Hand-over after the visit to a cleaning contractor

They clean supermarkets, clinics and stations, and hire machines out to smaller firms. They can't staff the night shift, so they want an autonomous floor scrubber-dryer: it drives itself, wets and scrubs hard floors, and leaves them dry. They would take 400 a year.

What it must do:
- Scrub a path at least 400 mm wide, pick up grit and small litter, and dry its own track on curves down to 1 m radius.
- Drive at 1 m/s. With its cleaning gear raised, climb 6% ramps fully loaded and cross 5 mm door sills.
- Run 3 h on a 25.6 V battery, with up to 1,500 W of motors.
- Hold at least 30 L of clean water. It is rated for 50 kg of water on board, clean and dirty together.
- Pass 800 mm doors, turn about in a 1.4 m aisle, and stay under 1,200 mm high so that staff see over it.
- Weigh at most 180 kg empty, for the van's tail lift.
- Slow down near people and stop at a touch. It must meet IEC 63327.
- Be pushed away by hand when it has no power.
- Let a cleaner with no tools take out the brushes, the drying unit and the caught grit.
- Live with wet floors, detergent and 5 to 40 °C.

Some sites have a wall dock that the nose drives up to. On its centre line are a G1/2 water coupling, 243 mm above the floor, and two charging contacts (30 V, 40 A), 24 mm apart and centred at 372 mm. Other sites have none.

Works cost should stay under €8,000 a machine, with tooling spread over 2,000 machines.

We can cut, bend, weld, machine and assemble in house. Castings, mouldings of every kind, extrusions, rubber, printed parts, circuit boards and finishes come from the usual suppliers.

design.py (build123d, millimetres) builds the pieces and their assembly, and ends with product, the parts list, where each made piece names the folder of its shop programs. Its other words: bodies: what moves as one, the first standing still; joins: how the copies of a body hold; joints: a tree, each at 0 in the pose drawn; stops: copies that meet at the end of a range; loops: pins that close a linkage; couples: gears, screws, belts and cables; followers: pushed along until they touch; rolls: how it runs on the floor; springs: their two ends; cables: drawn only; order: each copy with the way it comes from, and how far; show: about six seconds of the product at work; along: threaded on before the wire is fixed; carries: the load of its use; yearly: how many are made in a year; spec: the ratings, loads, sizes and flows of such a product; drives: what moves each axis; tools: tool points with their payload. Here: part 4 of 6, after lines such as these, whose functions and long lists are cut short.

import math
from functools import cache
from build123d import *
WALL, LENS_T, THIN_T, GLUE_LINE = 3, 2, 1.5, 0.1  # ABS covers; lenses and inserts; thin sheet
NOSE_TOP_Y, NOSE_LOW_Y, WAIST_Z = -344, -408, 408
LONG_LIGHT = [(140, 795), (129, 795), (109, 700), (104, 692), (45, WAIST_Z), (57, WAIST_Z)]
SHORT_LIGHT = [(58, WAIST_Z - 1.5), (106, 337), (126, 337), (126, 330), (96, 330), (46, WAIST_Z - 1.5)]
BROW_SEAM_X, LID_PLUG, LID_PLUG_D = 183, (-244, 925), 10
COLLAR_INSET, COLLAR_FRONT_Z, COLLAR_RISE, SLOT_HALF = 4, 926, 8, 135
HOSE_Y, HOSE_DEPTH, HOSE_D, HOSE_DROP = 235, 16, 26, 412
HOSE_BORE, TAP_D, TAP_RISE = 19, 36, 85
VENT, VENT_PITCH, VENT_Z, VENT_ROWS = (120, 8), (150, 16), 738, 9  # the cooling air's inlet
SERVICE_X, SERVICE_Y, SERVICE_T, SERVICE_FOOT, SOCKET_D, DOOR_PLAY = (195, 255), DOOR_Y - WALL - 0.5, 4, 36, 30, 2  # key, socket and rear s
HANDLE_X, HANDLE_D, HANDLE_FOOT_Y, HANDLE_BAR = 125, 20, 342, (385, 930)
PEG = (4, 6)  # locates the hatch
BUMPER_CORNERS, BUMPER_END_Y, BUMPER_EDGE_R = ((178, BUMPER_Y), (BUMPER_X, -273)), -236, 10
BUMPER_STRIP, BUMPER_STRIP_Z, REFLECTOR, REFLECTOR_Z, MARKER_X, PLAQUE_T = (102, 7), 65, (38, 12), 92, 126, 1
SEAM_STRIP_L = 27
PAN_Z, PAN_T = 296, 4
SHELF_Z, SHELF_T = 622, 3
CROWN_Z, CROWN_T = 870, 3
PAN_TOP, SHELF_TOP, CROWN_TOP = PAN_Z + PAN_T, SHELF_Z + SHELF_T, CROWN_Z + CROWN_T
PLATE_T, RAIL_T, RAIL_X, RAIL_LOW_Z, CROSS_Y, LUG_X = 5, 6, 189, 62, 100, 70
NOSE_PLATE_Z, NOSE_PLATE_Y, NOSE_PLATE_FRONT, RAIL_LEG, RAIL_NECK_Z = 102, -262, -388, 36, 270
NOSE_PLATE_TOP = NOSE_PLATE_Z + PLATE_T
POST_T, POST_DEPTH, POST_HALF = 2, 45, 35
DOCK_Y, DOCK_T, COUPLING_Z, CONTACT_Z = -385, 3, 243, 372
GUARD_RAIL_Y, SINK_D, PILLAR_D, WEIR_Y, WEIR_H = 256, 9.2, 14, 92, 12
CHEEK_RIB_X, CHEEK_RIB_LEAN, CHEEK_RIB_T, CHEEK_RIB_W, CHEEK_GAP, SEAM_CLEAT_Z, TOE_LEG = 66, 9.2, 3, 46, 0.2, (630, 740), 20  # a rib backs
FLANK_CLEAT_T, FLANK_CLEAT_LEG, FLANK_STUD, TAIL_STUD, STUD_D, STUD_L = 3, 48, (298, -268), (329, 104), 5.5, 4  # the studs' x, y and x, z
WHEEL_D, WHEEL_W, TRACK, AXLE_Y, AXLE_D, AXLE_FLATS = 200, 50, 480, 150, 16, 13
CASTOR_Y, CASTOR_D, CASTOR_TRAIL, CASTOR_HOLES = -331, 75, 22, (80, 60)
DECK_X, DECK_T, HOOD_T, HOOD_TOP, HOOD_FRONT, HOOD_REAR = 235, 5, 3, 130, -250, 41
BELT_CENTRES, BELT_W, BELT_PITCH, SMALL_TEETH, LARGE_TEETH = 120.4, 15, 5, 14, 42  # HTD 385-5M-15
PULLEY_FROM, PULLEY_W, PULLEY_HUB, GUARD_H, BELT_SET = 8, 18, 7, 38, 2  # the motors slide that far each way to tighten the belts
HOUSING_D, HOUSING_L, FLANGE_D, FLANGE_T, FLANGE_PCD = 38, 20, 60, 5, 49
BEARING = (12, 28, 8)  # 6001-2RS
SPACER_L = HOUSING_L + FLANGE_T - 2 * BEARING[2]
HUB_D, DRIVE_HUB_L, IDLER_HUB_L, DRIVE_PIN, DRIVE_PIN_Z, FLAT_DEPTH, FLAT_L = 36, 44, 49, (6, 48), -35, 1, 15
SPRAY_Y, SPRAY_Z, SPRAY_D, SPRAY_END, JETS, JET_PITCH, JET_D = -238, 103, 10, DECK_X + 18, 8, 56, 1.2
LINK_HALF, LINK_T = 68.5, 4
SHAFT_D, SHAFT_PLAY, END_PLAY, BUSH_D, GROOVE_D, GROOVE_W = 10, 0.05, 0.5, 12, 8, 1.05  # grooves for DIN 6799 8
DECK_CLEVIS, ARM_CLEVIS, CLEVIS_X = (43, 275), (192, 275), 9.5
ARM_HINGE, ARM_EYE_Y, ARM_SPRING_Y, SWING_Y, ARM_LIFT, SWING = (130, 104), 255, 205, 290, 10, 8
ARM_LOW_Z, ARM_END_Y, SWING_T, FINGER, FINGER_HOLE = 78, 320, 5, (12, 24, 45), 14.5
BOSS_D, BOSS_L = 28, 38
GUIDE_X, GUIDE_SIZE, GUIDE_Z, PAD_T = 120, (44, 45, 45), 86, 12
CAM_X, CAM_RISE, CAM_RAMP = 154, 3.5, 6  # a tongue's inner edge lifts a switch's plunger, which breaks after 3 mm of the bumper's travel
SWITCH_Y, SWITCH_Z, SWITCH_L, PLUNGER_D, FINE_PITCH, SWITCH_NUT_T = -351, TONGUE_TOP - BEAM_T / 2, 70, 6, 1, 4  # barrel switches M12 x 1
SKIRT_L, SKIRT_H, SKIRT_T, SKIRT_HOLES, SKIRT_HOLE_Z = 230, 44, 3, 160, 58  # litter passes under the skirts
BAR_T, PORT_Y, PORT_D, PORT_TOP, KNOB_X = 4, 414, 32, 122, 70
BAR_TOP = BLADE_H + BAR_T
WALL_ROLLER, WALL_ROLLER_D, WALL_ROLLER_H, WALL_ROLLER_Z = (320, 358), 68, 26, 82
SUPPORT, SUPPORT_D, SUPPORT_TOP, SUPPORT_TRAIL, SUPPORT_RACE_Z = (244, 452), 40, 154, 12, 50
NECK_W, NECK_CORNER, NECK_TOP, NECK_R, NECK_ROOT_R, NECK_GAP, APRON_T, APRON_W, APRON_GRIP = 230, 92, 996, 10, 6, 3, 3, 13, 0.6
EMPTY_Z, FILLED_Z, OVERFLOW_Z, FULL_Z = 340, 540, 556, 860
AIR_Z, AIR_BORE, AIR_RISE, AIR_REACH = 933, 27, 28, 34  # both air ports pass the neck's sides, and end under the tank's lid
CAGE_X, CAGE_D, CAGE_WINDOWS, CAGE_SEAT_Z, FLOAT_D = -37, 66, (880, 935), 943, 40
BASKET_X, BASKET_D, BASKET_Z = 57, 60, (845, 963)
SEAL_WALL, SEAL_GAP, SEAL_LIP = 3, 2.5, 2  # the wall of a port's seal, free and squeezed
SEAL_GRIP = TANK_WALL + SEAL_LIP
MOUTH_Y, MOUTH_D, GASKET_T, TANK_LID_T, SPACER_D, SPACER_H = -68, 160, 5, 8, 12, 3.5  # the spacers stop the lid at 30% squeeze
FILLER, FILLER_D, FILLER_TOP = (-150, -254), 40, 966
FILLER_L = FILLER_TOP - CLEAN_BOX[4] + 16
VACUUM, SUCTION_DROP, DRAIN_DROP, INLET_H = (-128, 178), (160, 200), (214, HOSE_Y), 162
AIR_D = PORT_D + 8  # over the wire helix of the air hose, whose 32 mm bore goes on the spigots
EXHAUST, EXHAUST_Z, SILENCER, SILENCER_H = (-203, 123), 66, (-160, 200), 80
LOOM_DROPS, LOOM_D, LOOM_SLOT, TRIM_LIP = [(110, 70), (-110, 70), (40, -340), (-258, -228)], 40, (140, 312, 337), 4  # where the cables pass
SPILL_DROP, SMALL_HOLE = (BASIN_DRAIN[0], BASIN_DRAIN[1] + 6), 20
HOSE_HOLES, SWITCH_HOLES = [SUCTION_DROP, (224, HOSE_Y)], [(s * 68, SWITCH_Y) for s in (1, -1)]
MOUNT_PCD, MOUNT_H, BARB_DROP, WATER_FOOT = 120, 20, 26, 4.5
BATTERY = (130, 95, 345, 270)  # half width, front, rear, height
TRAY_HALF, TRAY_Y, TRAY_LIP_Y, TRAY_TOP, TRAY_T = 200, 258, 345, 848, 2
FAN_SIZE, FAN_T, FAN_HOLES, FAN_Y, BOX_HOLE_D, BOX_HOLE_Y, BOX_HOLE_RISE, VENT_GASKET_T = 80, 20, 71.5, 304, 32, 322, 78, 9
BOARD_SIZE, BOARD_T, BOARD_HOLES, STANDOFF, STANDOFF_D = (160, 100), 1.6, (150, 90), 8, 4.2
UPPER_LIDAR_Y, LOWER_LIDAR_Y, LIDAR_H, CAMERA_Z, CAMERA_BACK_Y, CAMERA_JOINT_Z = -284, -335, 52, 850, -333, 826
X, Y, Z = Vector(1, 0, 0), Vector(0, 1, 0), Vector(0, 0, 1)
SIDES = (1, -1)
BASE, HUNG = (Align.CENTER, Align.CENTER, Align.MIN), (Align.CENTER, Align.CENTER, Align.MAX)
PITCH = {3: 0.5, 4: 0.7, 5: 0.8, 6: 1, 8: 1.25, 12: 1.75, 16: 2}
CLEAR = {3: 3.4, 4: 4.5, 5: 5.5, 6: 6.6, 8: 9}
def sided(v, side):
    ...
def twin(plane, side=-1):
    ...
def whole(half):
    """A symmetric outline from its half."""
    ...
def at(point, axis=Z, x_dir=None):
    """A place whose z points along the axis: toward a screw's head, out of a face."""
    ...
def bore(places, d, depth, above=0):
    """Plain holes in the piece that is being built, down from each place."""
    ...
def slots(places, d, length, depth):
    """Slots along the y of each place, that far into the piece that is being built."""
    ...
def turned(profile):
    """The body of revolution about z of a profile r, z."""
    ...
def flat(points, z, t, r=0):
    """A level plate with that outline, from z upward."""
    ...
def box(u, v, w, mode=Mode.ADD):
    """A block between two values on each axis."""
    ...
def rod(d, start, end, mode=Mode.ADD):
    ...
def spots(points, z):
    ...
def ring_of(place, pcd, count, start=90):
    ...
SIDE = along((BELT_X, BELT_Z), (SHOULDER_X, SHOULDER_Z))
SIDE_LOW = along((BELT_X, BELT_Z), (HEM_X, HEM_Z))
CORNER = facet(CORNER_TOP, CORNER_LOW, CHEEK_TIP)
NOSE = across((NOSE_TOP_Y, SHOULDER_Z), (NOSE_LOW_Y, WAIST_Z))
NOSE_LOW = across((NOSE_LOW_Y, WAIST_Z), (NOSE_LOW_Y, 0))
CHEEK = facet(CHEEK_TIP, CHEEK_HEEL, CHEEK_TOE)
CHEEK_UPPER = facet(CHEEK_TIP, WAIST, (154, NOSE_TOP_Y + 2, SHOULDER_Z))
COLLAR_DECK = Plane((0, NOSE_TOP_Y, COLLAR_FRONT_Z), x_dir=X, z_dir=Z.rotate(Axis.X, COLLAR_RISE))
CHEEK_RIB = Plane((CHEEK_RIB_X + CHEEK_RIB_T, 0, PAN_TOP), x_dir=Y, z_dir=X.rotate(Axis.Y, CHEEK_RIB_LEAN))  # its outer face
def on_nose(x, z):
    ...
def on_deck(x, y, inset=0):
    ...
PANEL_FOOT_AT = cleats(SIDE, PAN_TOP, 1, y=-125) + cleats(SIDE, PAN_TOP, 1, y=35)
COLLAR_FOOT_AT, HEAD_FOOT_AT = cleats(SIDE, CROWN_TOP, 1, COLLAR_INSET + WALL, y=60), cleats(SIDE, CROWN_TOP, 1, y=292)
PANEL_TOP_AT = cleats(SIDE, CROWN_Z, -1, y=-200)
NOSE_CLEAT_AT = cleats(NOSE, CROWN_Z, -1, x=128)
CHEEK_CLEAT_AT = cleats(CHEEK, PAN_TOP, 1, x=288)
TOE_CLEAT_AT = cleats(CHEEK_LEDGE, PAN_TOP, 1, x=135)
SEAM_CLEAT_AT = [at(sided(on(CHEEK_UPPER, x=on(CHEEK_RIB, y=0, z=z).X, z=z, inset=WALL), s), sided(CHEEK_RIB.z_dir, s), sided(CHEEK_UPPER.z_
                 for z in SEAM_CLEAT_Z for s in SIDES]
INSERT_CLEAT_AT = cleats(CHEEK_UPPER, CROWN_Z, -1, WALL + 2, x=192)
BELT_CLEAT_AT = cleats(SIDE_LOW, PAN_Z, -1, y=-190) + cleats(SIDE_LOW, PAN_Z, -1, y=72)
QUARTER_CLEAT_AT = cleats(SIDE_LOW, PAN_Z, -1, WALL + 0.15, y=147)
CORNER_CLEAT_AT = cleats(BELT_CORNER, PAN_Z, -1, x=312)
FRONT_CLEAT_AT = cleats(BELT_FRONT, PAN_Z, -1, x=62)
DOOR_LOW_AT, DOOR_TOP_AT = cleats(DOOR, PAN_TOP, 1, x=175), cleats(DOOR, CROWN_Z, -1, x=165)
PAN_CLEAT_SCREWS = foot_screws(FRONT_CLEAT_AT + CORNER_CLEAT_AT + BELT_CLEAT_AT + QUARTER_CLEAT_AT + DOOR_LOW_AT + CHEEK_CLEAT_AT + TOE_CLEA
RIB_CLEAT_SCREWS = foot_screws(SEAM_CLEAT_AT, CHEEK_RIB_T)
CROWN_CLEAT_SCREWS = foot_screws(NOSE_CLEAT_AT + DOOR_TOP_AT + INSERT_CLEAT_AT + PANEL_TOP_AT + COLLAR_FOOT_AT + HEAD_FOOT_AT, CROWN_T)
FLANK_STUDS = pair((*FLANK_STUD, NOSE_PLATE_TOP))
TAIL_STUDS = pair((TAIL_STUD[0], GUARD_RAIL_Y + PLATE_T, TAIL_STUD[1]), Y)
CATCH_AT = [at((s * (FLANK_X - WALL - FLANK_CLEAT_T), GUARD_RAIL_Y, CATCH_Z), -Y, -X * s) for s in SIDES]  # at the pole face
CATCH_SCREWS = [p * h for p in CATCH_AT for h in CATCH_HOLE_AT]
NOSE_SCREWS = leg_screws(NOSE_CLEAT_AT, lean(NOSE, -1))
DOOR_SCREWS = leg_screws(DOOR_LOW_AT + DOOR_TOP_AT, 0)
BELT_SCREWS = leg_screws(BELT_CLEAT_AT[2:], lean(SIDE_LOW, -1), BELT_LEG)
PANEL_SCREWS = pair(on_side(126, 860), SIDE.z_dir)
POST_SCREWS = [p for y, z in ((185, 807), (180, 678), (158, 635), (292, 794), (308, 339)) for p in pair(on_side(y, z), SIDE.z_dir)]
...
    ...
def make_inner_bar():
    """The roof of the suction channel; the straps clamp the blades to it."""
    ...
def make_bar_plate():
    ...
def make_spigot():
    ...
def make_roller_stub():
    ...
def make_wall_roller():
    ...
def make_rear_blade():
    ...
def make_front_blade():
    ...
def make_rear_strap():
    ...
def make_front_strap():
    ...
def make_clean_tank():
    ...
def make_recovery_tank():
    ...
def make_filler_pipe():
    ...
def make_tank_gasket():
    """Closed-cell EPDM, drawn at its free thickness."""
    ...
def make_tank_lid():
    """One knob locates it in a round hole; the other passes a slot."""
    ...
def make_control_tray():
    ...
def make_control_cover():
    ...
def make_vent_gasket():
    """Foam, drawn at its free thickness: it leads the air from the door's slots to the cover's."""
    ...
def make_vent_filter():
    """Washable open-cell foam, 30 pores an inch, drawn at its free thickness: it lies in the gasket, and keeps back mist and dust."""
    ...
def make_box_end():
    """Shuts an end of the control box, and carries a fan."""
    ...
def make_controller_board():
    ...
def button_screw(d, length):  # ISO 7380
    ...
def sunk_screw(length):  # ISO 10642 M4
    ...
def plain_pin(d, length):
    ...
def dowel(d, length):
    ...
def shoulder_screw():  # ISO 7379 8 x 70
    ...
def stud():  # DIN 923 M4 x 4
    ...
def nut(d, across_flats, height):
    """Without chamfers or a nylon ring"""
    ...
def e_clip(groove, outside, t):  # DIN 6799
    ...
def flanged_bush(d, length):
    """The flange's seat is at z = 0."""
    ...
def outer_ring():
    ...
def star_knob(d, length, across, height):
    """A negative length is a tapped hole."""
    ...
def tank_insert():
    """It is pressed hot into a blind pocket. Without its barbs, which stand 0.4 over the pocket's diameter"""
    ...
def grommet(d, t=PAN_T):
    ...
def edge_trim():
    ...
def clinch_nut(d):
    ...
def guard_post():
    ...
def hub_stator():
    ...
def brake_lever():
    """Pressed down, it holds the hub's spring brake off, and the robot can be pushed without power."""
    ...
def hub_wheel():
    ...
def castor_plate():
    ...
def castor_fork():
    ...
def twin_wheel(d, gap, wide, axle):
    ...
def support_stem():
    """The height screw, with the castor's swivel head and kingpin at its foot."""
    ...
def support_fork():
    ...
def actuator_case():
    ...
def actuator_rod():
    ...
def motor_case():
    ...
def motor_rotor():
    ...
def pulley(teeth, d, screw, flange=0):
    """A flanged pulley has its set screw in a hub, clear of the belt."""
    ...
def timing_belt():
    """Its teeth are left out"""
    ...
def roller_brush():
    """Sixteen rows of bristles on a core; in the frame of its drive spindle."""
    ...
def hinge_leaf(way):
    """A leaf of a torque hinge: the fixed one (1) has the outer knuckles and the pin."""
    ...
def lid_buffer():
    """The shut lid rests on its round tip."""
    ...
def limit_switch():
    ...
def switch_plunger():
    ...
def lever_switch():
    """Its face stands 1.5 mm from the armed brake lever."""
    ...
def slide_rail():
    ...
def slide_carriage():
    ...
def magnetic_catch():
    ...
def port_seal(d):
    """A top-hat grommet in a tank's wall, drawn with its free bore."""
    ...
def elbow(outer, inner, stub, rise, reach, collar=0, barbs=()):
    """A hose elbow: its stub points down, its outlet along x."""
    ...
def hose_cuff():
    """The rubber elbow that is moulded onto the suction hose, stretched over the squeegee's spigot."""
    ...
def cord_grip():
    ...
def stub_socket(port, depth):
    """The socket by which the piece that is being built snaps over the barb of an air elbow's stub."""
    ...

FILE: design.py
def float_cage():
    """Hangs under the tank's mouth; a duct leads down from above the ball's seat to the socket. The ball lies at rest, as one with the cage"""
    r, (low, high), seat = CAGE_D / 2, CAGE_WINDOWS, CAGE_SEAT_Z
    middle, duct, top = Vector(CAGE_X, MOUTH_Y, 0), CAGE_X - r - 22, CAGE_SEAT_Z + 28
    with BuildPart() as cage:
        rod(CAGE_D, middle + Z * (low - 8), middle + Z * top)
        box((duct, CAGE_X), (MOUTH_Y - 21, MOUTH_Y + 21), (AIR_Z - 22, top))
        stub_socket(VACUUM_PORT, 13)
        for d, a, b in ((CAGE_D - 6, low - 5, seat), (AIR_BORE, seat, seat + 3), (CAGE_D - 6, seat + 3, top - 3)):
            rod(d, middle + Z * a, middle + Z * b, Mode.SUBTRACT)
        for end, floor in ((CAGE_X, seat + 3), (CAGE_X - r, AIR_Z - 19)):
            box((duct + 3, end), (MOUTH_Y - 18, MOUTH_Y + 18), (floor, top - 3), Mode.SUBTRACT)
        with Locations(*(Pos(middle + Z * (low + high) / 2) * Rot(0, 0, s * turn) * Pos(r - 1, 0, 0) for s in SIDES for turn in (54, 84, 114))):
            Box(10, 12, high - low, mode=Mode.SUBTRACT)
        bore(ring_of(Pos(middle + Z * (low - 5)), 44, 4), 8, 3)
        with Locations(middle + Z * (low - 5.5 + FLOAT_D / 2)):
            Sphere(FLOAT_D / 2)
    return cage.part


def debris_basket():
    """Stands open under the tank's mouth, and keeps back what would block the drain."""
    (low, high), middle, slots_end = BASKET_Z, Vector(BASKET_X, MOUTH_Y, 0), AIR_Z - 24
    with BuildPart() as basket:
        rod(BASKET_D, middle + Z * low, middle + Z * high)
        stub_socket(SUCTION_PORT, 26)
        rod(BASKET_D - 4, middle + Z * (low + 2), middle + Z * high, Mode.SUBTRACT)
        with Locations(middle + Z * (low + 4)):
            with PolarLocations(BASKET_D / 2, 24):
                Box(12, 4, slots_end - low - 4, align=BASE, mode=Mode.SUBTRACT)
    return basket.part


def standpipe():
    """Vents the clean tank, and lets it run over to the floor."""
    r, top = 12.5, PAN_TOP - OVERFLOW_Z
    return turned([(9.5, top), (r - 0.6, top), (r - 0.6, -SEAL_GRIP - 3), (r + 0.4, -SEAL_GRIP), (r, -SEAL_GRIP), (r, SEAL_LIP), (16, SEAL_LIP), (16, SEAL_LIP + 2), (r, SEAL_LIP + 2), (r, 15), (9.5, 15)])


def drain_nipple():
    return turned([(4, 1), (8, 1), (8, 0), (5, 0), (5, -22), (4, -22)])


def filler_cap():
    r = FILLER_D / 2
    return turned([(r - 0.3, -9), (r + 3, -9), (r + 3, 3), (0, 3), (0, 0), (r - 0.3, 0)])


def level_sensor():
    return turned([(0, -30), (7.5, -30), (7.5, -SEAL_GRIP - 3), (8.4, -SEAL_GRIP), (8, -SEAL_GRIP), (8, SEAL_LIP), (12, SEAL_LIP), (12, 10), (0, 10)])


def vacuum_motor():
    outlet = Vector(*EXHAUST) - Vector(*VACUUM)
    with BuildPart() as motor:
        add(turned([(0, 0), (70, 0), (70, 8), (46, 8), (46, 70), (70, 76), (70, 132), (30, 140), (PORT_D / 2, 140), (PORT_D / 2, INLET_H), (0, INLET_H)]))
        add(at(outlet + Z * EXHAUST_Z, Z, -outlet) * elbow(PORT_D, AIR_BORE, 0, 106 - EXHAUST_Z, 30))
        rod(AIR_BORE, outlet * 0.5 + Z * 106, outlet * 0.74 + Z * 106, Mode.SUBTRACT)
        add(turned([(0, INLET_H), (AIR_BORE / 2, INLET_H), (AIR_BORE / 2, 132), (64, 126), (64, 86), (5.05, 86), (5.05, 62.1), (22.5, 62.1), (22.5, 17.9), (0, 17.9)]), mode=Mode.SUBTRACT)
        for v in (-4.5, 4.5):  # a finger guard in the inlet
            box((-PORT_D / 2, PORT_D / 2), (v - 0.75, v + 0.75), (135, 139))
        bore(MOUNT_HOLES, 6, 1, 8)
    return motor.part


def vacuum_rotor():
    with BuildPart() as rotor:
        add(turned([(0, 18), (22, 18), (22, 62), (5, 62), (5, 92), (60, 92), (60, 94), (5, 94), (5, 110), (60, 110), (60, 112), (0, 112)]))
        with Locations((0, 0, 94), (0, 0, 112)):
            with PolarLocations(39, 9):
                Box(40, 1.5, 9, rotation=(0, 0, 30), align=BASE)
    return rotor.part


def silencer():
    r, bore_r = AIR_D / 2 + 4, AIR_BORE / 2
    return turned([(bore_r, -PAN_T - 3), (r - 0.6, -PAN_T - 3), (r + 0.5, -PAN_T), (r - 0.1, -PAN_T), (r - 0.1, 0), (r + 3, 0), (r + 3, SILENCER_H - 26),
                   (PORT_D / 2, SILENCER_H - 20), (PORT_D / 2, SILENCER_H), (bore_r, SILENCER_H)])


def rubber_mount():
    return turned([(3, 0), (10, 0), (10, MOUNT_H), (3, MOUNT_H), (3, MOUNT_H + 8), (0, MOUNT_H + 8), (0, 10), (3, 10)])


def water_unit(d, length, height):
    """Strainer, pump or valve: a body under a foot, with a hose tail at each end."""
    with BuildPart() as unit:
        box((-38, 38), (-10, 10), (0, WATER_FOOT))
        box((-12, 12), (-10, 10), (0, 12))
        rod(d, (0, 0, 10), (0, 0, height)) if not length else rod(d, (0, -length / 2, d / 2 + 8), (0, length / 2, d / 2 + 8))
        reach = (length or d) / 2 + 12
        rod(10, (0, -reach, BARB_DROP), (0, reach, BARB_DROP))
        rod(6, (0, -reach, BARB_DROP), (0, reach, BARB_DROP), Mode.SUBTRACT)
        bore(WATER_HOLES, CLEAR[4], WATER_FOOT)
    return unit.part


def stop_cock():
    with BuildPart() as cock:
        add(water_unit(24, 0, 40))
        rod(14, (0, 0, 16), (0, 0, 40), Mode.SUBTRACT)
    return cock.part


def tap_plug(d, low, high, way, way_z, wing):
    """The plug of a quarter-turn tap: its way and its wing lie along y."""
    with BuildPart() as plug_body:
        rod(d, (0, 0, low), (0, 0, high))
        box((-2.5, 2.5), (-16, 16), (high, high + wing))
        rod(way, (0, -d, way_z), (0, d, way_z), Mode.SUBTRACT)
    return plug_body.part


def dock_coupling():
    return turned([(5, -30), (6, -30), (6, -14), (10.5, -14), (10.5, 0), (14, 0), (14, 5), (11, 5), (11, 16), (5, 16)])


def drain_hose():
    """In the frame of its clip: y up the recess, z out of it. Its head is a tap, which is opened only over the drain."""
    out = POST_DEPTH - HOSE_DEPTH
    ribs = [(HOSE_D / 2 + 2 * (k % 2), -30 - 6 * k) for k in range(58)]
    with BuildPart() as hose:
        with Locations(at((0, 0, out), Y)):
            add(turned([(HOSE_BORE / 2, 66), (16, 66), (16, 20), (11, 16), (11, -24), *ribs[:-1], (HOSE_BORE / 2, ribs[-2][1])]))
        rod(54, (0, TAP_RISE, 6), (0, TAP_RISE, POST_DEPTH + 2))
        rod(TAP_D, (0, TAP_RISE, 12), (0, TAP_RISE, POST_DEPTH + 2), Mode.SUBTRACT)
        rod(HOSE_BORE, (0, 40, out), (0, TAP_RISE + 30, out), Mode.SUBTRACT)
        with BuildLine(Plane.YZ) as way:
            FilletPolyline((ribs[-2][1], out), (-HOSE_DROP, out), (-HOSE_DROP, 8), radius=20)
        with BuildSketch(Plane((0, ribs[-2][1], out), z_dir=Y)):
            Circle(HOSE_D / 2 - 0.5)
            Circle(HOSE_BORE / 2, mode=Mode.SUBTRACT)
        sweep(path=way.line)
    return hose.part


def hose_clip():
    out = POST_DEPTH - HOSE_DEPTH
    with BuildPart() as clip:
        box((-8, 8), (-8, 8), (0, out - 8))
        rod(26, (0, -8, out), (0, 8, out))
        rod(22, (0, -8, out), (0, 8, out), Mode.SUBTRACT)
        box((-10.4, 10.4), (-8, 8), (out, out + 20), Mode.SUBTRACT)
        bore([at((0, 0, 0), -Z)], 4, 10)
    return clip.part


# ---------------------------------------------------------------- bought: electrics


def battery():
    """Its front foot slides under two studs; two screws at the door hold its rear foot."""
    half, front, rear, height = BATTERY
    foot, screw_y, stud_y = (PAN_TOP, PAN_TOP + 3), BATTERY_SCREWS[0].position.Y, BATTERY_STUDS[0].position.Y
    with BuildPart() as pack:
        flat(whole([(half, front), (half, rear)]), PAN_TOP + 1, height - 1, 8)
        box((-half - 22, half + 22), (screw_y - 12, screw_y + 12), foot)
        box((-80, 80), (stud_y - 10, front + 15), foot)
        slots([p * Pos(0, -8, 0) for p in BATTERY_STUDS], STUD_D + 1, 20, 3)
        box((-40, 40), (rear - 90, rear - 30), (PAN_TOP + height, PAN_TOP + height + 22))  # power plug
        bore(BATTERY_SCREWS, CLEAR[6], 3)
    return pack.part


def cased_unit(name):
    _, _, wide, high, deep = UNITS[name]
    with BuildPart() as unit:
        Box(wide + 24, min(high, 20), 3, align=BASE)
        Box(wide, high, deep, align=BASE)
        if wide > 100:
            with Locations((0, 0, deep)):
                with GridLocations(10, 1, 11, 1):
                    Box(6, high - 40, 12, mode=Mode.SUBTRACT)  # cooling fins
                with GridLocations(40, high - 20, 3, 2):
                    Box(32, 12, 10, align=BASE)  # plugs
        bore(UNIT_HOLES[name], CLEAR[4], 3)
    return unit.part


def cooling_fan():
    """Frame and rotor as one"""
    with BuildPart() as fan:
        with BuildSketch():
            RectangleRounded(FAN_SIZE, FAN_SIZE, 4)
            Circle(FAN_SIZE / 2 - 2, mode=Mode.SUBTRACT)
            Circle(16)
        extrude(amount=FAN_T)
        with PolarLocations(27, 4):
            Box(24, 3, 2, align=BASE)
        with Locations((0, 0, FAN_T / 2 + 1)):
            with PolarLocations(25, 7):
                Box(22, 16, 1, rotation=(40, 0, 0))
        bore(FAN_HOLE_AT, CLEAR[4], FAN_T)
    return fan.part


def push_handle():
    half = [(HANDLE_X, HANDLE_FOOT_Y, CROWN_TOP), (HANDLE_X, HANDLE_FOOT_Y, CROWN_TOP + 28), (HANDLE_X, *HANDLE_BAR)]
    with BuildPart() as handle:
        with BuildLine() as way:
            FilletPolyline(*whole(half), radius=22)
        with BuildSketch(Plane(half[0])):
            Circle(HANDLE_D / 2)
        sweep(path=way.line)
        bore(HANDLE_SCREWS, 6, CROWN_T + 15)
    return handle.part


def lidar(height):
    with BuildPart() as unit:
        add(turned([(0, 0), (30, 0), (30, height - 26), (27, height - 24), (25, height - 2), (23, height), (0, height)]))
        bore([at((u, 0, 0), -Z) for u in (-20, 20)], 4, 8)
    return unit.part


def depth_camera():
    with BuildPart() as camera:
        with BuildSketch():
            SlotOverall(90, 25)
        extrude(amount=25)
        bore([Pos(u, 0, 25) for u in (-28, -10, 10, 28)], 10, 1)
        bore(CAMERA_HOLES, 3, 6)
    return camera.part


def barrel_sensor(d, length, flange, proud):
    return turned([(0, -length), (d / 2, -length), (d / 2, 0), (flange / 2, 0), (flange / 2, proud), (d / 2 - 2, proud), (d / 2 - 2, proud - 0.5), (0, proud - 0.5)])


def marker_lamp():
    with BuildPart() as lamp:
        with BuildSketch():
            SlotOverall(40, 8)
        extrude(amount=2)
        Cylinder(3, 8, align=HUNG)
    return lamp.part


def strip_ends(points):
    """The middles of a light guide's two ends, on its back."""
    corners = ((0, 1), (-1, -2)) if points is LONG_LIGHT else ((0, -1), (1, -2))
    return [(on_nose(*points[i]) + on_nose(*points[k])) / 2 - light_plane(points).z_dir * WALL for i, k in corners]


def light_strip(points):
    a, b = strip_ends(points)
    with BuildPart() as strip:
        with Locations(at((a + b) / 2, -light_plane(points).z_dir, b - a)):
            Box(round((b - a).length) - 24, 6, 2, align=BASE)
    return strip.part


def contact_block():
    front = NOSE_LOW_Y + WALL
    with BuildPart() as block:
        box((-42, 42), (front, DOCK_Y), (CONTACT_Z - 35, CONTACT_Z + 31))
        for z in (CONTACT_Z - 12, CONTACT_Z + 12):
            box((-21, 21), (front - 2.5, front), (z - 6, z + 6))
        rod(20, (0, DOCK_Y, CONTACT_Z), (0, DOCK_Y + 8, CONTACT_Z))
        bore(BADGE_SCREWS + CONTACT_SCREWS, 4, 15)
    return block.part


def touch_screen():
    with BuildPart() as screen:
        flat(whole([(90, -52), (90, 52)]), 0, 10, 6)
        box((-77, 77), (-43, 43), (9.5, 10), Mode.SUBTRACT)
        Cylinder(10, 12, align=HUNG)
        bore([at((u, 0, 0), -Z) for u in (-70, 70)], 4, 7)
    return screen.part


def panel_unit(head, d=22):
    """A control for a round hole: that profile of its head over a threaded neck."""
    r = d / 2
    return turned([(0, -42), (r - 1.5, -42), (r - 1.5, -14), (r, -14), (r, 0), (r + 4, 0), *head, (0, head[-1][1])])


# ---------------------------------------------------------------- assembly

HERE, TURN = Location(), Rot(180, 0, 0)


def flipped(plane, t):
    """The places of a flat piece on a facet of the left side: there, and turned over on the right side."""
    middle = plane.offset(-t / 2)
    return [HERE, at(sided(middle.origin, -1), -sided(middle.z_dir, -1), sided(middle.x_dir, -1)) * middle.location.inverse()]


def abreast(x, t):
    return [HERE, Pos(-2 * x - t, 0, 0)]


def moved(places, z):
    return [p * Pos(0, 0, z) for p in places]


def behind(screws, grip):
    """Places of the nuts on screws that clamp so thick a stack."""
    return [p * TURN * Pos(0, 0, grip) for p in screws]


def ends(places, z):
    return [q for p in places for q in (p * Pos(0, 0, z), p * TURN * Pos(0, 0, z))]


FOOT_CLEAT_AT = PANEL_FOOT_AT + COLLAR_FOOT_AT + HEAD_FOOT_AT
SQUARE_CLEAT_AT = FRONT_CLEAT_AT + DOOR_LOW_AT + DOOR_TOP_AT
CLEAT_SCREWS = PAN_CLEAT_SCREWS + CROWN_CLEAT_SCREWS + RIB_CLEAT_SCREWS
COVER_SCREW_AT = NOSE_SCREWS + DOOR_SCREWS + BELT_SCREWS + PANEL_SCREWS + QUARTER_SCREWS + TRIM_SCREWS + FLANK_SCREWS + HEAD_SCREWS
BUSH_AT, STUB_AT = ends(PIVOT_AT, LINK_HALF), WALL_ROLLER_AT + TIP_ROLLER_AT
CLIP_RING_AT = moved(ends(PIVOT_AT, PIVOT_GRIP + END_PLAY) + ends(ARM_SHAFT_AT, ARM_GRIP + END_PLAY) + ends(CLEVIS_AT, CLEVIS_GRIP + END_PLAY) + moved(STUB_AT, STUB_TOP), 0.025)
SWING_AT = Pos(0, SWING_Y, BAR_TOP)
SWING_BUSH_AT = [SWING_AT * Pos(0, 0, SWING_T + 1) * TURN, SWING_AT * Pos(0, 0, SWING_T + 1 + BOSS_L)]
SPRING_AT = ends(ARM_SHAFT_AT[:1], FINGER[0] / 2)
CASTOR_AT = Pos(0, CASTOR_Y, NOSE_PLATE_Z)
CASTOR_WHEEL_AT = at((0, CASTOR_Y + CASTOR_TRAIL, CASTOR_D / 2), X)
SUPPORT_RACE_AT = moved(SUPPORT_AT, SUPPORT_RACE_Z - BAR_TOP)
SUPPORT_WHEEL_AT = [at((p.position.X, p.position.Y + SUPPORT_TRAIL, SUPPORT_D / 2), X) for p in SUPPORT_AT]
TAP_AT = [p * Pos(0, TAP_RISE, 0) * Rot(0, 0, 90) for p in CLIP_AT]
BOX_GROMMET_AT = [p * h for p in BOX_END_AT for h in BOX_HOLES]
AXLE_NUT_AT, CASTOR_NUT_AT = behind(WHEEL_AT, RAIL_T), behind(CASTOR_SCREWS, PLATE_T + 3)
SWITCH_NUT_AT = moved(SWITCH_AT, CAM_X - GUIDE_X + GUIDE_SIZE[0] / 2) + behind(LEVER_SWITCH_AT, RAIL_T) + LEVER_SWITCH_AT
STUD_AT = FLANK_STUDS + BATTERY_STUDS + TAIL_STUDS
ROTOR_AT = [p * Rot(0, 0, 90) for p in MOTOR_AT]
LARGE_PULLEY_AT, SMALL_PULLEY_AT = moved(DRIVE_AT, PULLEY_FROM), moved(ROTOR_AT, DECK_T + PULLEY_FROM)
SMALL_SET = at((9.5, 0, PULLEY_W + PULLEY_HUB / 2), X)
LARGE_SET_AT, SMALL_SET_AT = [p * at((21, 0, PULLEY_W / 2), X) for p in LARGE_PULLEY_AT], [p * SMALL_SET for p in SMALL_PULLEY_AT]
MOUTH_AT, VACUUM_AT = Pos(0, MOUTH_Y, NECK_TOP), Pos(*VACUUM, SHELF_TOP + MOUNT_H)
TANK_SCREWS = moved(CLEAN_NUTS, PAN_T) + moved(RECOVERY_NUTS, SHELF_T) + behind(MOUNT_AT, SHELF_T)
POST_NUT_AT = behind(PANEL_SCREWS + POST_SCREWS, WALL + POST_T)
BRACKET_NUT_AT = behind(CAMERA_BRACKET_SCREWS, CROWN_T + POST_T) + behind(CAMERA_JOINT_SCREWS, 2 * POST_T)
TRAY_NUT_AT = behind(UNIT_SCREWS, 3 + TRAY_T) + behind(COVER_SCREWS, THIN_T + TRAY_T) + behind(END_SCREWS, 2 * TRAY_T)
FAN_NUT_AT = behind(FAN_SCREWS, FAN_T + TRAY_T)
CLINCH_AT = {4: POST_NUT_AT + BRACKET_NUT_AT + TRAY_NUT_AT + FAN_NUT_AT, 5: behind(TRAY_SCREWS, SHELF_T + TRAY_T), 6: behind(BATTERY_SCREWS, 3 + PAN_T)}
NUT_AT = CLEAN_NUTS + RECOVERY_NUTS + MOUTH_NUTS
VENT_AT = at((0, TRAY_LIP_Y + TRAY_T + THIN_T, VENT_Z), Y, X)
PANEL_NUT_AT, SOCKET_NUT_AT = behind([STOP_AT, RESET_AT], WALL) + behind([KEY_AT], SERVICE_T), behind([SOCKET_AT], SERVICE_T)
COUPLING_AT = at((0, DOCK_Y, COUPLING_Z), -Y)
SONAR_AT = SIDE_SONAR_AT + [p * eye for p in OVAL_AT for eye in OVAL_EYES] + REAR_SONAR_AT
GUARD_SCREWS = moved(GUARD_POST_AT, GUARD_H)
SHORT_SCREWS = COVER_SCREWS + CAMERA_JOINT_SCREWS + END_SCREWS
MIDDLE_SCREWS = UNIT_SCREWS + WATER_SCREWS + CAMERA_BRACKET_SCREWS + GUARD_SCREWS + PILLAR_SCREWS + SCREEN_SCREWS + POWER_SCREWS + POWER_FOOT_SCREWS + POWER_HEAD_SCREWS + SERVICE_SCREWS
LONG_SCREWS = BADGE_SCREWS + CONTACT_SCREWS + UPPER_LIDAR_SCREWS + CARRIAGE_SCREWS
BOARD_SCREWS = [BOARD_AT * h * Pos(0, 0, BOARD_T) for h in BOARD_HOLE_AT]

if __name__ == "__main__":
    assembly = Compound(children=[
        HERE * make_pan(),  # Pan-1
        *[p * make_rail() for p in abreast(RAIL_X, RAIL_T)],  # Rail
        HERE * make_cross_member(),  # Cross member-1
        *[p * make_link_cheek() for p in abreast(LUG_X, PLATE_T)],  # Link cheek
        *[p * make_arm_lug() for p in abreast(LUG_X, PLATE_T)],  # Arm lug
        *[Pos(c.position) * p * make_clevis_lug() for c in CLEVIS_AT for p in abreast(CLEVIS_X, PAN_T)],  # Clevis lug
        HERE * make_nose_plate(),  # Nose plate-1
        HERE * make_dock_plate(),  # Dock plate-1
        *[p * make_guard_rail() for p in flipped(Plane.XZ.offset(-GUARD_RAIL_Y), PLATE_T)],  # Guard rail
        *[Pos(0, HOSE_Y, 0) * Rot(0, 0, turn) * Pos(0, v, 0) * make_recess_cheek() for turn in (0, 180) for v in (POST_HALF, -POST_HALF - PAN_T)],  # Recess cheek
        HERE * make_power_panel(),  # Power panel-1
        HERE * make_weir(),  # Weir-1
        HERE * make_left_post(),  # Left post-1
        HERE * make_right_post(),  # Right post-1
        *[p * make_corner_post() for p in flipped(CORNER.offset(-WALL - 0.2), PAN_T)],  # Corner post
        *[p * make_cheek_rib() for p in flipped(CHEEK_RIB, CHEEK_RIB_T)],  # Cheek rib
        HERE * make_shelf(),  # Shelf-1
        HERE * make_crown(),  # Crown-1
        HERE * make_arch(),  # Arch-1
        HERE * make_slot_liner(),  # Slot liner-1
        *[Pos(p.position) * make_pillar() for p in PILLAR_AT],  # Pillar
        *[p * make_foot_cleat() for p in FOOT_CLEAT_AT],  # Foot cleat
        *[p * make_top_cleat() for p in PANEL_TOP_AT],  # Top cleat
        *[p * make_nose_cleat() for p in NOSE_CLEAT_AT],  # Nose cleat
        *[p * make_square_cleat() for p in SQUARE_CLEAT_AT],  # Square cleat
        *[p * make_cheek_cleat() for p in CHEEK_CLEAT_AT],  # Cheek cleat
        *[p * make_toe_cleat() for p in TOE_CLEAT_AT],  # Toe cleat
        *[p * make_seam_cleat() for p in SEAM_CLEAT_AT],  # Seam cleat

        *[p * make_insert_cleat() for p in INSERT_CLEAT_AT],  # Insert cleat
        *[p * make_belt_cleat() for p in BELT_CLEAT_AT],  # Belt cleat
        *[p * make_quarter_cleat() for p in QUARTER_CLEAT_AT],  # Quarter cleat
        *[p * make_corner_cleat() for p in CORNER_CLEAT_AT],  # Corner cleat
        HERE * make_left_flank_cleat(),  # Left flank cleat-1
        HERE * make_right_flank_cleat(),  # Right flank cleat-1
        *[p * stud() for p in STUD_AT],  # Stud
        *[p * magnetic_catch() for p in CATCH_AT],  # Flank catch
        *[p * button_screw(4, 16) for p in CATCH_SCREWS],  # Catch screw
        *[p * button_screw(4, 8) for p in CLEAT_SCREWS],  # Cleat screw
        NOSE.location * make_nose(),  # Nose-1
        CHEEK.location * make_left_cheek(),  # Left cheek-1
        twin(CHEEK).location * make_right_cheek(),  # Right cheek-1
        SIDE.location * make_left_panel(),  # Left panel-1
        twin(SIDE).location * make_right_panel(),  # Right panel-1
        SIDE.location * make_left_quarter(),  # Left quarter-1
        twin(SIDE).location * make_right_quarter(),  # Right quarter-1
        HERE * make_left_flank(),  # Left flank-1
        HERE * make_right_flank(),  # Right flank-1
        *[p * make_seam_strip() for p in flipped(Plane.XZ.offset(-BUMPER_END_Y), SEAM_STRIP_L)],  # Seam strip
        HERE * make_left_bezel(),  # Left bezel-1
        HERE * make_right_bezel(),  # Right bezel-1
        HERE * make_front_belt(),  # Front belt-1
        HERE * make_front_bumper(),  # Front bumper-1
        HERE * make_hatch(),  # Hatch-1
        *[p * plain_pin(*PEG) for p in PEG_AT],  # Hatch peg
        HERE * make_badge(),  # Badge-1
        HERE * make_lid(),  # Lid-1
        *[p * dowel(LID_PLUG_D, WALL - 0.5) for p in moved(LID_PLUG_AT, -WALL)],  # Lid plug
        HERE * make_hinge_plate(),  # Hinge plate-1
        HERE * make_head(),  # Head-1
        COLLAR_DECK.location * make_collar(),  # Collar-1
        COLLAR_DECK.location * make_basin(),  # Basin-1
        on_deck(0, MOUTH_Y, WALL + APRON_T / 2) * make_neck_seal(),  # Neck seal-1
        on_deck(*FILLER, WALL + APRON_T / 2) * make_filler_seal(),  # Filler seal-1
        NIPPLE_AT * drain_nipple(),  # Drain nipple-1
        *[p * make_shoulder_band() for p in flipped(SIDE.offset(-WALL), -LENS_T)],  # Shoulder band
        *[p * make_band_end() for p in flipped(SIDE.offset(-WALL), -LENS_T)],  # Band end
        *[p * make_collar_bead() for p in flipped(SIDE.offset(-COLLAR_INSET), -LENS_T)],  # Collar bead
        HERE * push_handle(),  # Push handle-1
        *[p * button_screw(6, 16) for p in HANDLE_SCREWS],  # Handle screw
        HERE * make_rear_door(),  # Rear door-1
        HERE * make_vent_hood(),  # Vent hood-1
        HERE * make_service_panel(),  # Service panel-1
        HERE * make_sonar_bracket(),  # Sonar bracket-1
        NOSE.location * make_camera_pod(),  # Camera pod-1
        *[p * make_oval_pod() for p in OVAL_AT],  # Oval pod
        *[p * make_side_belt() for p in flipped(SIDE_LOW, WALL)],  # Side belt
        *[p * make_corner_trim() for p in flipped(CORNER, WALL)],  # Corner trim
        *[p * make_corner_insert() for p in flipped(CHEEK_UPPER.offset(-WALL), LENS_T)],  # Corner insert
        *[p * make_long_light() for p in flipped(NOSE, WALL)],  # Long light
        *[p * make_short_light() for p in flipped(NOSE_LOW, WALL)],  # Short light
        *[p * make_lamp_lens() for p in flipped(SIDE, -LENS_T)],  # Lamp lens
        *[p * make_lamp_rim() for p in flipped(SIDE, -LENS_T)],  # Lamp rim
        *[p * button_screw(4, 8) for p in COVER_SCREW_AT],  # Cover screw
        *[p * dowel(10, WALL) for p in moved(MAGNET_AT, -WALL)],  # Magnet
        *[p * lid_buffer() for p in BUFFER_AT],  # Lid buffer
        *[p * hinge_leaf(1) for p in HINGE_AT],  # Fixed leaf
        *[p * hinge_leaf(-1) for p in HINGE_AT],  # Lid leaf
        *[p * button_screw(4, 8) for p in ARCH_SCREWS + LID_SCREWS],  # Hinge screw
        *[p * make_bumper_pad() for p in PAD_AT],  # Bumper pad
        HERE * make_bumper_beam(),  # Bumper beam-1
        *[p * make_bumper_tongue() for p in (HERE, Pos(0, 0, 2 * SWITCH_Z) * Rot(0, 180, 0))],  # Bumper tongue
        *[p * slide_rail() for p in SLIDE_AT],  # Slide rail
        *[p * slide_carriage() for p in CARRIAGE_AT],  # Slide carriage
        *[p * button_screw(5, 12) for p in SLIDE_SCREWS],  # Slide screw
        BUMPER_STRIP_AT * make_bumper_strip(),  # Bumper strip-1
        *[p * plaque(REFLECTOR, 2) for p in REFLECTOR_AT],  # Reflector
        *[p * make_guide_block() for p in GUIDE_AT],  # Guide block
        *[p * shoulder_screw() for p in PIN_AT],  # Guide screw
        *[p * make_bumper_spring() for p in PIN_AT],  # Bumper spring
        *[p * limit_switch() for p in SWITCH_AT],  # Bumper switch
        *[p * switch_plunger() for p in SWITCH_AT],  # Switch plunger
        *[p * nut(12, 17, SWITCH_NUT_T) for p in SWITCH_NUT_AT],  # Switch nut
        *[p * button_screw(5, 16) for p in GUIDE_SCREWS],  # Block screw
        *[p * marker_lamp() for p in MARKER_AT],  # Marker lamp
        *[p * hub_stator() for p in WHEEL_AT],  # Hub stator
        *[p * hub_wheel() for p in WHEEL_AT],  # Drive wheel
        *[p * brake_lever() for p in WHEEL_AT],  # Brake lever
        *[p * lever_switch() for p in LEVER_SWITCH_AT],  # Lever switch
        *[p * nut(AXLE_D, 24, 19.6) for p in AXLE_NUT_AT],  # Axle nut
        CASTOR_AT * castor_plate(),  # Castor plate-1
        CASTOR_AT * castor_fork(),  # Castor fork-1
        CASTOR_WHEEL_AT * twin_wheel(CASTOR_D, 5.2, 22, 10),  # Castor wheel-1
        *[p * button_screw(8, 20) for p in CASTOR_SCREWS],  # Castor screw
        *[p * nut(8, 13, 9.2) for p in CASTOR_NUT_AT],  # Castor nut
        HERE * make_hood(),  # Hood-1
        HERE * make_left_end_plate(),  # Left end plate-1
        HERE * make_right_end_plate(),  # Right end plate-1
        *[p * make_deck_lug() for p in abreast(LUG_X, PLATE_T)],  # Deck lug
        Pos(0, SPRAY_Y, SPRAY_Z) * make_spray_tube(),  # Spray tube-1
        *[p * make_idler_plate() for p in IDLER_AT],  # Idler plate
        *[p * star_knob(5, 10, 24, 16) for p in IDLER_KNOBS + TRAY_KNOBS],  # Deck knob
        *[p * make_bearing_housing() for p in DRIVE_AT + IDLER_AT],  # Bearing housing
        *[p * button_screw(4, 10) for p in HOUSING_SCREWS],  # Housing screw
        *[p * outer_ring() for p in BEARING_AT],  # Bearing outer ring
        *[p * coil(17.1, 2.55, BEARING[2]) for p in BEARING_AT],  # Bearing inner ring
        *[p * coil(16, 1.9, SPACER_L) for p in moved(BEARING_AT[::2], BEARING[2])],  # Bearing spacer
        *[p * make_drive_spindle() for p in DRIVE_AT],  # Drive spindle
        *[p * make_idler_spindle() for p in IDLER_AT],  # Idler spindle
        *[p * e_clip(9, 18.5, 1.1) for p in moved(DRIVE_AT + IDLER_AT, FLANGE_T + 0.125)],  # Spindle clip
        *[p * at((-DRIVE_PIN[1] / 2, 0, DRIVE_PIN_Z), X) * dowel(*DRIVE_PIN) for p in DRIVE_AT],  # Drive pin
        *[p * roller_brush() for p in DRIVE_AT],  # Roller brush
        *[p * motor_case() for p in MOTOR_AT],  # Brush motor
        *[p * motor_rotor() for p in ROTOR_AT],  # Brush motor rotor
        *[p * button_screw(5, 12) for p in MOTOR_SCREWS],  # Motor screw
        *[p * pulley(LARGE_TEETH, BEARING[0], 5) for p in LARGE_PULLEY_AT],  # Large pulley
        *[p * pulley(SMALL_TEETH, 10, 4, 28) for p in SMALL_PULLEY_AT],  # Small pulley
        *[p * plain_pin(5, 16) for p in LARGE_SET_AT],  # Long set screw
        *[p * plain_pin(4, 5) for p in SMALL_SET_AT],  # Short set screw
        *[p * timing_belt() for p in moved(LARGE_PULLEY_AT, (PULLEY_W - BELT_W) / 2)],  # Timing belt
        *[p * guard_post() for p in GUARD_POST_AT],  # Guard post
        *[p * make_belt_guard() for p in DRIVE_AT],  # Belt guard
        HERE * make_debris_tray(),  # Debris tray-1
        HERE * make_tray_runner(),  # Tray runner-1
        HERE * make_tray_front(),  # Tray front-1
        HERE * make_tray_end(),  # Tray end-1
        *[p * make_skirt() for p in SKIRT_AT],  # Skirt
        *[p * make_skirt_strip() for p in moved(SKIRT_AT, SKIRT_T)],  # Skirt strip
        *[p * button_screw(3, 8) for p in SKIRT_SCREWS],  # Skirt screw
        *[p * make_link() for p in LINK_AT],  # Link
        *[p * flanged_bush(SHAFT_D, 5) for p in BUSH_AT],  # Pivot bush
        *[p * make_pivot_shaft() for p in PIVOT_AT],  # Pivot shaft
        *[p * make_arm_shaft() for p in ARM_SHAFT_AT],  # Arm shaft
        *[p * make_clevis_pin() for p in CLEVIS_AT],  # Clevis pin
        *[p * e_clip(GROOVE_D, 16, 1) for p in CLIP_RING_AT],  # Shaft clip
        *[p * actuator_case() for p in CASE_AT],  # Actuator case
        *[p * actuator_rod() for p in ROD_AT],  # Actuator rod
        HERE * make_squeegee_arm(),  # Squeegee arm-1
        Pos(0, SWING_Y, ARM_LOW_Z) * make_swing_boss(),  # Swing boss-1
        *[p * flanged_bush(16, 12) for p in SWING_BUSH_AT],  # Swing bush
        SWING_AT * make_swing_post(),  # Swing post-1
        SWING_AT * Pos(0, 0, POST_TOP + 0.025) * e_clip(12, 23, 1.3),  # Post clip-1
        HERE * make_swing_plate(),  # Swing plate-1
        Pos(0, ARM_SPRING_Y, BAR_TOP + SWING_T) * make_swing_finger(),  # Swing finger-1
        *[p * make_centring_spring() for p in SPRING_AT],  # Centring spring
        HERE * make_carrier(),  # Carrier-1
        HERE * make_inner_bar(),  # Inner bar-1
        HERE * make_bar_plate(),  # Bar plate-1
        Pos(0, PORT_Y, BAR_TOP) * make_spigot(),  # Spigot-1
        *[p * make_roller_stub() for p in STUB_AT],  # Roller stub
        *[p * make_wall_roller() for p in moved(STUB_AT, WALL_ROLLER_Z - BAR_TOP)],  # Wall roller
        HERE * make_rear_blade(),  # Rear blade-1
        HERE * make_front_blade(),  # Front blade-1
        HERE * make_rear_strap(),  # Rear strap-1
        HERE * make_front_strap(),  # Front strap-1
        *[p * button_screw(5, 12) for p in BLADE_SCREWS],  # Blade screw
        *[p * button_screw(6, 40) for p in BAR_SCREWS],  # Bar screw
        *[p * star_knob(8, 25, 40, 26) for p in BAR_KNOBS],  # Bar knob
        *[p * support_stem() for p in SUPPORT_RACE_AT],  # Support stem
        *[p * support_fork() for p in SUPPORT_RACE_AT],  # Support fork
        *[p * twin_wheel(SUPPORT_D, 3.2, 7, 6) for p in SUPPORT_WHEEL_AT],  # Support wheel
        *[p * nut(8, 13, 4) for p in SUPPORT_AT],  # Lock nut
        *[p * star_knob(8, -14, 36, 22) for p in moved(SUPPORT_AT, SUPPORT_TOP - BAR_TOP - 22)],  # Height knob
        HERE * make_clean_tank(),  # Clean tank-1
        HERE * make_recovery_tank(),  # Recovery tank-1
        *[p * tank_insert() for p in NUT_AT],  # Tank insert
        *[p * button_screw(6, 12) for p in TANK_SCREWS],  # Tank screw
        Pos(*FILLER, FILLER_TOP - FILLER_L) * make_filler_pipe(),  # Filler pipe-1
        Pos(*FILLER, FILLER_TOP) * filler_cap(),  # Filler cap-1
        MOUTH_AT * make_tank_gasket(),  # Tank gasket-1
        *[p * coil(SPACER_D, (SPACER_D - CLEAR[6]) / 2, SPACER_H) for p in MOUTH_NUTS],  # Lid spacer
        MOUTH_AT * Pos(0, 0, SPACER_H) * make_tank_lid(),  # Tank lid-1
        *[p * star_knob(6, 20, 32, 20) for p in moved(MOUTH_NUTS, SPACER_H + TANK_LID_T)],  # Tank knob
        *[p * port_seal(12) for p in SEALED[12]],  # Water seal
        *[p * port_seal(16) for p in SEALED[16]],  # Sensor seal
        *[p * port_seal(25) for p in SEALED[25]],  # Drain seal
        *[p * port_seal(PORT_D) for p in SEALED[PORT_D]],  # Air seal
        *[p * port_seal(FILLER_D) for p in SEALED[FILLER_D]],  # Large seal
        *[p * elbow(PORT_D, AIR_BORE, SEAL_GRIP + 12, AIR_RISE, AIR_REACH, 40, (SEAL_GRIP, SEAL_GRIP + 12)) for p in SEALED[PORT_D]],  # Air elbow
        BAR_PORT * hose_cuff(),  # Hose cuff-1
        *[p * cord_grip() for p in CORD_GRIP_AT],  # Cord grip
        HERE * float_cage(),  # Float cage-1
        HERE * debris_basket(),  # Debris basket-1
        OVERFLOW * standpipe(),  # Overflow pipe-1
        *[p * elbow(25, 19, SEAL_GRIP, 24, 24, 32, [SEAL_GRIP]) for p in (CLEAN_DRAIN, RECOVERY_DRAIN)],  # Drain elbow
        *[p * elbow(12, 8, SEAL_GRIP, 18, 20, 18, [SEAL_GRIP]) for p in SEALED[12]],  # Water elbow
        *[p * level_sensor() for p in LEVEL_AT],  # Level sensor
        VACUUM_AT * vacuum_motor(),  # Vacuum motor-1
        VACUUM_AT * vacuum_rotor(),  # Vacuum fan-1
        *[p * rubber_mount() for p in MOUNT_AT],  # Rubber mount
        Pos(*SILENCER, PAN_TOP) * silencer(),  # Silencer-1
        WATER_AT["Strainer"] * water_unit(40, 0, 80),  # Strainer-1
        WATER_AT["Pump"] * water_unit(52, 96, 0),  # Pump-1
        WATER_AT["Solenoid valve"] * water_unit(32, 0, 70),  # Solenoid valve-1
        WATER_AT["Fill valve"] * water_unit(32, 0, 70),  # Fill valve-1
        WATER_AT["Stop cock"] * stop_cock(),  # Stop cock-1
        WATER_AT["Stop cock"] * tap_plug(14, 16, 56, 6, BARB_DROP, 16),  # Cock handle-1
        COUPLING_AT * dock_coupling(),  # Dock coupling-1
        COUPLING_AT * TURN * Pos(0, 0, DOCK_T) * nut(21, 27, 6),  # Coupling nut-1
        *[p * drain_hose() for p in CLIP_AT],  # Drain hose
        *[p * tap_plug(TAP_D, 12, POST_DEPTH + 3, HOSE_BORE, POST_DEPTH - HOSE_DEPTH, 7) for p in TAP_AT],  # Drain tap
        *[p * hose_clip() for p in CLIP_AT],  # Hose clip
        *[p * button_screw(4, 10) for p in CLIP_SCREWS],  # Clip screw
        *[p * grommet(LOOM_D) for p in spots(LOOM_DROPS, PAN_Z)],  # Grommet
        *[p * grommet(AIR_D + 8) for p in spots(HOSE_HOLES, PAN_Z)],  # Pan hose grommet
        *[p * grommet(AIR_D + 8, SHELF_T) for p in spots([SUCTION_DROP, EXHAUST], SHELF_Z)],  # Shelf hose grommet
        *[p * grommet(SMALL_HOLE, PLATE_T) for p in spots(SWITCH_HOLES, NOSE_PLATE_Z)],  # Small grommet

        Pos(*SPILL_DROP, CROWN_Z) * grommet(SMALL_HOLE, CROWN_T),  # Crown grommet-1
        HERE * battery(),  # Battery-1
        *[p * button_screw(6, 12) for p in BATTERY_SCREWS],  # Battery screw
        HERE * make_control_tray(),  # Control tray-1
        HERE * make_control_cover(),  # Control cover-1
        VENT_AT * make_vent_gasket(),  # Vent gasket-1
        VENT_AT * make_vent_filter(),  # Vent filter-1
        *[p * make_box_end() for p in BOX_END_AT],  # Box end
        *[p * grommet(BOX_HOLE_D, TRAY_T) for p in BOX_GROMMET_AT],  # Box grommet
        *[p * cooling_fan() for p in FAN_AT],  # Cooling fan
        *[p * button_screw(4, 25) for p in FAN_SCREWS],  # Fan screw
        *[p * button_screw(5, 8) for p in TRAY_SCREWS],  # Tray screw
        *[p * clinch_nut(4) for p in CLINCH_AT[4]],  # Small clinch nut
        *[p * clinch_nut(5) for p in CLINCH_AT[5]],  # Clinch nut
        *[p * clinch_nut(6) for p in CLINCH_AT[6]],  # Large clinch nut
        *[Pos(0, 0, z) * edge_trim() for z in (SHELF_TOP, TRAY_TOP)],  # Edge trim
        UNIT_AT["Computer"] * cased_unit("Computer"),  # Computer-1
        UNIT_AT["Wheel driver"] * cased_unit("Wheel driver"),  # Wheel driver-1
        UNIT_AT["Brush driver"] * cased_unit("Brush driver"),  # Brush driver-1
        *[UNIT_AT[name] * cased_unit(name) for name in ("Contactor", "Second contactor")],  # Contactor
        UNIT_AT["Safety relay"] * cased_unit("Safety relay"),  # Safety relay-1
        UNIT_AT["Fuse block"] * cased_unit("Fuse block"),  # Fuse block-1
        UNIT_AT["Precharge resistor"] * cased_unit("Precharge resistor"),  # Precharge resistor-1
        UNIT_AT["Precharge relay"] * cased_unit("Precharge relay"),  # Precharge relay-1
        UNIT_AT["Charge isolator"] * cased_unit("Charge isolator"),  # Charge isolator-1
        UNIT_AT["Converter"] * cased_unit("Converter"),  # Converter-1
        UNIT_AT["Fuse holder"] * cased_unit("Fuse holder"),  # Fuse holder-1
        BOARD_AT * make_controller_board(),  # Controller board-1
        *[p * coil(STANDOFF_D, 0.6, STANDOFF + TRAY_T) for p in STANDOFF_AT],  # Standoff
        *[p * button_screw(3, 6) for p in BOARD_SCREWS + CAMERA_SCREWS],  # Small screw
        Pos(0, UPPER_LIDAR_Y, CROWN_TOP) * lidar(LIDAR_H),  # Lidar-1
        Pos(0, LOWER_LIDAR_Y, NOSE_PLATE_TOP) * lidar(LIDAR_H),  # Lidar-2
        *[p * sunk_screw(10) for p in LOWER_LIDAR_SCREWS],  # Sunk screw
        HERE * make_camera_bracket(),  # Camera bracket-1
        HERE * make_lower_camera_bracket(),  # Lower camera bracket-1
        *[p * depth_camera() for p in CAMERA_AT],  # Depth camera
        *[p * barrel_sensor(15, 14, 19, 1.5) for p in SONAR_AT],  # Sonar
        *[p * barrel_sensor(18, 24, 24, 4) for p in RANGE_AT],  # Range sensor
        *[p * light_strip(LONG_LIGHT) for p in flipped(NOSE.offset(-WALL), 2)],  # Long LED strip
        *[p * light_strip(SHORT_LIGHT) for p in flipped(NOSE_LOW.offset(-WALL), 2)],  # Short LED strip
        *[p * dowel(22, 8) for p in LAMP_AT],  # Corner lamp
        HERE * contact_block(),  # Contact block-1
        SCREEN_AT * touch_screen(),  # Touch screen-1
        STOP_AT * panel_unit([(15, 8), (9, 8), (9, 16), (20, 16), (20, 22), (12, 27)]),  # Stop button-1
        RESET_AT * panel_unit([(15, 5), (10, 5), (10, 7)]),  # Reset button-1
        KEY_AT * panel_unit([(15, 4), (9, 6)]),  # Key switch-1
        SOCKET_AT * panel_unit([(SOCKET_D / 2 + 4, 14)], SOCKET_D),  # Charging socket-1
        *[p * nut(SOCKET_D, 36, 5) for p in SOCKET_NUT_AT],  # Socket nut
        *[p * nut(22, 27, 5) for p in PANEL_NUT_AT],  # Panel nut
        *[p * button_screw(4, 6) for p in SHORT_SCREWS],  # Short screw
        *[p * button_screw(4, 8) for p in MIDDLE_SCREWS],  # Screw
        *[p * button_screw(4, 12) for p in LONG_SCREWS],  # Long screw
    ])

# ---------------------------------------------------------------- product

SILVER, GREY, BLACK, CYAN = "#d5d9e4 paint", "#7d7f88 paint", "black plastic", "#20e6f0 plastic"
MADE = {
    ("structural steel S355", "black paint"): "Rail",
    ("mild steel S235", "black paint"): "Pan, Cross member, Link cheek, Arm lug, Clevis lug, Nose plate, Dock plate, Guard rail, Recess cheek, Weir, Left post, "
    "Right post, Corner post, Cheek rib, Shelf, Crown, Arch, Slot liner, Link, Squeegee arm, Swing boss, Camera bracket, Lower camera bracket",
    ("mild steel S235", "zinc steel"): "Foot cleat, Top cleat, Nose cleat, Square cleat, Cheek cleat, Insert cleat, Belt cleat, Quarter cleat, Corner cleat, "
    "Toe cleat, Seam cleat, Left flank cleat, Right flank cleat, Hinge plate, Power panel, Service panel, Sonar bracket",
    ("mild steel S235", SILVER): "Hatch",
    ("stainless steel 304", "stainless steel"): "Idler plate, Debris tray, Tray front, Tray end, Skirt strip, "
    "Drive spindle, Idler spindle, Swing post, Swing plate, Swing finger, Spigot, Roller stub, Rear strap, Front strap, Centring spring, Bumper spring",
    ("stainless steel 420", "stainless steel"): "Pivot shaft, Arm shaft, Clevis pin",
    ("stainless steel 304", "black paint"): "Bar plate, Hood, Left end plate, Right end plate, Deck lug, Spray tube, Tray runner",
    ("aluminium 5052-H32", "aluminium"): "Control tray, Control cover, Box end, Bumper beam, Bumper tongue",
    ("aluminium 5052-H32", "black paint"): "Carrier, Inner bar, Seam strip",
    ("aluminium 6061-T6", "aluminium"): "Bearing housing, Bumper pad",
    ("aluminium 6061-T6", "black paint"): "Pillar",
    ("ABS", SILVER): "Nose, Left panel, Right panel, Left quarter, Right quarter, Left flank, Right flank, Front bumper, Head, Rear door, Vent hood, Camera pod, Oval pod, Badge, Bumper strip",
    ("ABS", GREY): "Left cheek, Right cheek, Corner trim",
    ("ABS", "#4a4b52 paint"): "Front belt, Shoulder band, Band end",
    ("ABS", "#9a9ca6 paint"): "Side belt",
    ("ABS", "#74767e paint"): "Lid",
    ("ABS", BLACK): "Collar, Basin, Left bezel, Right bezel, Corner insert, Belt guard, Collar bead, Lamp rim",
    ("acrylic", CYAN): "Long light, Short light, Lamp lens",
    ("acrylic", "clear"): "Tank lid",
    ("acetal (POM)", BLACK): "Guide block, Wall roller",
    ("HDPE", "#30343a plastic"): "Clean tank, Recovery tank, Filler pipe",
    ("rubber NR", "#8e1f24 plastic"): "Rear blade, Front blade",
    ("rubber EPDM", "black rubber"): "Skirt, Neck seal, Filler seal",
    ("foam", "black rubber"): "Tank gasket, Vent gasket, Vent filter",
    ("FR4", "green plastic"): "Controller board",
}
STANDARD = {  # screws and set screws without a lock nut have a nylon locking patch
    "ISO7380 M3x6 A2": "Small screw", "ISO7380 M3x8 A2": "Skirt screw", "ISO7380 M4x6 A2": "Short screw", "ISO7380 M4x8 A2": "Screw, Cleat screw, Cover screw, Hinge screw",
    "ISO7380 M4x10 A2": "Housing screw, Clip screw", "ISO7380 M4x12 A2": "Long screw", "ISO7380 M5x8 A2": "Tray screw", "ISO7380 M5x12 A2": "Motor screw, Blade screw, Slide screw",
    "ISO7380 M5x16 A2": "Block screw", "ISO7380 M6x12 A2": "Tank screw, Battery screw", "ISO7380 M6x16 A2": "Handle screw", "ISO7380 M6x40 A2": "Bar screw",
    "ISO7380 M8x20 A2": "Castor screw", "ISO7380 M4x16 A2": "Catch screw", "ISO7380 M4x25 A2": "Fan screw",
    "ISO10642 M4x10 A2": "Sunk screw", "ISO4026 M5x16 A2": "Long set screw", "ISO4026 M4x5 A2": "Short set screw", "ISO2338 6x48": "Drive pin",
    "ISO7040 M16": "Axle nut", "ISO7040 M8": "Castor nut", "ISO4035 M8": "Lock nut",
    "DIN6799 8": "Shaft clip", "DIN6799 9": "Spindle clip", "DIN6799 12": "Post clip", "MAGNET 10x3": "Magnet", "STANDOFF M3x10": "Standoff",
    "CLINCH M4": "Small clinch nut", "CLINCH M5": "Clinch nut", "CLINCH M6": "Large clinch nut", "BEARING 6001": "Bearing outer ring, Bearing inner ring",
}


def xyz(v):
    return [round(c, 5) + 0.0 for c in (v.position if isinstance(v, Location) else Vector(v))]


def threads(d, places, length, male=False, start=0, pitch=None):
    """Threads that run down from each place."""
    return [{"male": male, "d": d, "pitch": pitch or PITCH[d], "from": xyz(p * Pos(0, 0, -start)), "to": xyz(p * Pos(0, 0, -start - length))} for p in places]


def unit(name, grams, finish=BLACK, material="PA6", **more):
    return {"bought": name, "finish": finish, "material": material, "grams": grams, **more}


METAL, STAINLESS = dict(finish="zinc steel", material="steel"), dict(finish="stainless steel", material="stainless steel 304")
HUB_MOTOR = "brushless hub motor 24 V 250 W, 200 x 50 polyurethane tyre, with encoder, spring brake and its hand release lever"
BRUSH_MOTOR, ACTUATOR = "brushless motor 24 V 250 W 3000 rpm, IP65", "linear actuator 24 V 750 N, stroke 50, self-locking, with a slotted rod eye, end switches and Hall counter"
CASTOR, SUPPORT_CASTOR = "twin-wheel swivel castor 75, 120 kg", "twin-wheel swivel castor 40 on an M8 stem"
